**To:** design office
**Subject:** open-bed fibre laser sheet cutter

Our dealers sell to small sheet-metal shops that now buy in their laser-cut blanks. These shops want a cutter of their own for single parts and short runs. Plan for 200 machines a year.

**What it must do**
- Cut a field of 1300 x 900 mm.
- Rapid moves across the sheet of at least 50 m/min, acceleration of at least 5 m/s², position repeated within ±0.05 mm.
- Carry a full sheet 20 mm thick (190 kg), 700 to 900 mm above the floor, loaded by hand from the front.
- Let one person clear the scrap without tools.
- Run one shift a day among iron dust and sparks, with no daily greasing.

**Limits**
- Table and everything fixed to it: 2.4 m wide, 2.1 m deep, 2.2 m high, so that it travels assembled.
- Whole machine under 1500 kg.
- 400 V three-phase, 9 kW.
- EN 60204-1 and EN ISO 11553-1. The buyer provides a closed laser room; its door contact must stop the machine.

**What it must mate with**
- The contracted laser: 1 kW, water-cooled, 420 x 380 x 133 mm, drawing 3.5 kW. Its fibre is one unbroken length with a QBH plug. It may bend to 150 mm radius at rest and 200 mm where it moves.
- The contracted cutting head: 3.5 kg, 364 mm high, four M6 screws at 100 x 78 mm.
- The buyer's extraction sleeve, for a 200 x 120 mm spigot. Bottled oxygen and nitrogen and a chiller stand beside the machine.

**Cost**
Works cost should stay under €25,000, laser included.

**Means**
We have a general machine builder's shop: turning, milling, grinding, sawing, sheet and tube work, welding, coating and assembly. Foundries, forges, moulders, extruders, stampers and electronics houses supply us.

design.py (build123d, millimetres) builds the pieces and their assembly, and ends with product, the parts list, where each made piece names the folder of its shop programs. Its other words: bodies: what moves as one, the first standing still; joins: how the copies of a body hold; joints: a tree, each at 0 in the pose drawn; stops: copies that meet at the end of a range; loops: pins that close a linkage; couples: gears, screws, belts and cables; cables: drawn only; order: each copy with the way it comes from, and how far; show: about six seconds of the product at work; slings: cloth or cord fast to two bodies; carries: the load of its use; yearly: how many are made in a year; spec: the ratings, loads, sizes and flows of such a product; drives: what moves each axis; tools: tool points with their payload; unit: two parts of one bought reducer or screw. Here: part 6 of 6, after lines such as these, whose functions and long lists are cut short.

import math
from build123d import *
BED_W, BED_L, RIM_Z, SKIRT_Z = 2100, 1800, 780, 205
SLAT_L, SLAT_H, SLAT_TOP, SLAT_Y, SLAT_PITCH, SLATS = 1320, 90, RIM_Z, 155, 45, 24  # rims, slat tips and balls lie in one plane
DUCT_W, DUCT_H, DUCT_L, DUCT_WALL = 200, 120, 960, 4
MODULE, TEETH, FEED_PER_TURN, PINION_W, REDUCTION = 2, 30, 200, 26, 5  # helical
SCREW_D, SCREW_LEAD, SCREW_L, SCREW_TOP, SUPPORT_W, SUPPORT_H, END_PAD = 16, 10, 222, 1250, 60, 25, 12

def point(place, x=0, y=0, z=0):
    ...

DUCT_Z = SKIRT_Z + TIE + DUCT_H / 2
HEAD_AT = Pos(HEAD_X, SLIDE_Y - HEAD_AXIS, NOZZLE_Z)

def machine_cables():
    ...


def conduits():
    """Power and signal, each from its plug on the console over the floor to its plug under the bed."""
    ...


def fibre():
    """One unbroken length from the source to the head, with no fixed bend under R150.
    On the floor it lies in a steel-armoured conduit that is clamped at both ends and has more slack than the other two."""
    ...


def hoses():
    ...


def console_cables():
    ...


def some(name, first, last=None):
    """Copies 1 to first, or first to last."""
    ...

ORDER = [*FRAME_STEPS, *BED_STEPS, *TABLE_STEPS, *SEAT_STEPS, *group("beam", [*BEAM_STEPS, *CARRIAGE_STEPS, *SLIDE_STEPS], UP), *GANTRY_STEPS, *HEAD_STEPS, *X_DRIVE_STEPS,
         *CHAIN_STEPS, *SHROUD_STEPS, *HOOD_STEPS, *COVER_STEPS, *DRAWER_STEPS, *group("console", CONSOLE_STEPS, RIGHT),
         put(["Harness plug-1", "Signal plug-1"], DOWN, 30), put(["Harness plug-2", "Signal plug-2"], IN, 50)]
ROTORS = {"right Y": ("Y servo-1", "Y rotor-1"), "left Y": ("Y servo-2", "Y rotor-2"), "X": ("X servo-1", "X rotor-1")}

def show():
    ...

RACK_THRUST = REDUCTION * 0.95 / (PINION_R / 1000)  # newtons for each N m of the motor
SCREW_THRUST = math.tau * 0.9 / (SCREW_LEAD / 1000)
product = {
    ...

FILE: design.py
    "couples": [
        *({"follows": f"{name} pinion", "drive": name[-1], "ratio": s * 360 / FEED_PER_TURN, "between": [f"Pinion-{i + 1}", rack], "unit": True}
          for i, (name, s, rack) in enumerate(zip(ROTORS, (1, -1, -1), ("Y rack-1", "Y rack-2", "X rack-1")))),
        *({"follows": f"{name} rotor", "drive": f"{name} pinion", "ratio": REDUCTION, "between": [f"Reducer input-{i + 1}", f"Reducer output-{i + 1}"], "unit": True} for i, name in enumerate(ROTORS)),
        {"follows": "Z screw", "drive": "Z", "ratio": -360 / SCREW_LEAD, "between": ["Ball screw-1", "Ball nut-1"], "unit": True}],
    # The bellows are pleated cloth on a stiff frame at each end, screwed to two bodies
    "slings": [*([name, "bed", "gantry"] for name in some("Front bellows", 2) + some("Rear bellows", 2)), *([name, "gantry", "carriage"] for name in ("Right bellows-1", "Left bellows-1"))],
    "drives": [
        {"joint": "Y", "by": ROTORS["right Y"], "rated": round(2 * 7.2 * RACK_THRUST), "peak": round(2 * 21 * RACK_THRUST), "speed": 50000 / 60},  # the control holds Y to 50 m/min, to spare the buffers
        {"joint": "X", "by": ROTORS["X"], "rated": round(4.8 * RACK_THRUST), "peak": round(14 * RACK_THRUST), "speed": 1000},
        {"joint": "Z", "by": ["Z servo-1", "Z rotor-1"], "rated": round(1.27 * SCREW_THRUST), "peak": round(3.8 * SCREW_THRUST), "speed": 500, "brake": True},
        {"joint": "focus", "by": ["Cutting head-1", "Lens carrier-1"], "rated": 20, "peak": 40, "speed": 100}],  # the actuator is inside the bought head, and its force is an estimate
    "tools": [{"on": "Nozzle-1", "at": list(point(HEAD_AT)), "payload_kg": 3.5}],
    "carries": [{"on": some("Slat", SLATS), "newtons": 1900}],  # a full sheet, 20 thick
    # 400 V, 3 phases and N, 32 A: mains lead 5 x 4 mm2, gland, main switch, three breakers.
    #   C16, two contactors in series, four drives: right Y, left Y, X (15 A peak, orange 10 mm leads), Z (230 V, 8 A peak, orange 8 mm lead). Each encoder returns by a grey lead.
    #   C20, 230 V: laser source, 16 A. C6, 230 V: computer (feeds monitor and keyboard) and the 24 V supply.
    #   Earth bar: mains lead, console floor, door, bed, beam and carriage. Each motor and mains unit also has an earth core in its lead.
    # 24 V, 6.5 A, of which 4.4 A are used: safety relay, height controller with its preamplifier, two fans, oxygen regulator, head, eight proximity sensors.
    #   Mushroom button and the laser room's door contact, in series on two channels by the room terminals, and the reset button go to the safety relay. At once it opens the source's interlock, drops the output board, so that brake and gas close,
    #   and has the computer brake the axes; 0.2 s later it drops both contactors.
    #   The key switch goes to the source's key input alone: with the key out the axes run and the laser can't.
    #   Output board, fused 3 A, 1 A each, switching the plus leg: Z brake (2 x 0.5 mm2 to the power socket, then two cores of the Z lead), oxygen valve, nitrogen valve, oil pump, beacon.
    #   Computer: pause button, set point of the oxygen regulator, and the proximity sensors, which its motion card passes to the drives' limit inputs.
    #   Head lead: focus motor, RS485 and earth. The height signal has a screened lead of its own.
    # Two conduits run to the bed, each between two keyed plugs. Power, 18 of 24 poles: motors 16, brake 2.
    #   Signal, 77 of 108 poles: encoders 24, sensors 24, valves and pump 9, head 6, height 4, screens 10. The yellow fibre passes no plug. Cable ties and wiring ducts are left out
    # Gas: oxygen by regulator and valve, nitrogen by its valve, each through a check valve into one gallery and one hose to the head.
    # Water: one circuit through the source; another from the manifold through the head and the fibre's plug, and back.
    # Oil: pump, distributor on the beam (four Y blocks), distributor on the saddle (four X blocks). Racks, Z blocks and ball nut are greased by hand.
    # Mains, door contact, bottles, chiller and blower stand apart: their leads and hoses are drawn as far as the floor
    "cables": machine_cables() + conduits() + fibre() + hoses() + console_cables(),
    "order": ORDER,
    "show": show(),
    "spec": {"grams": 1200000, "volts": 400, "watts": 9000,
             "flows": [{"of": "air", "bar": 0, "in": [0, BED_L - DUCT_L + 50, DUCT_Z], "out": [0, BED_L + 30, DUCT_Z], "bore": 100}]},
}
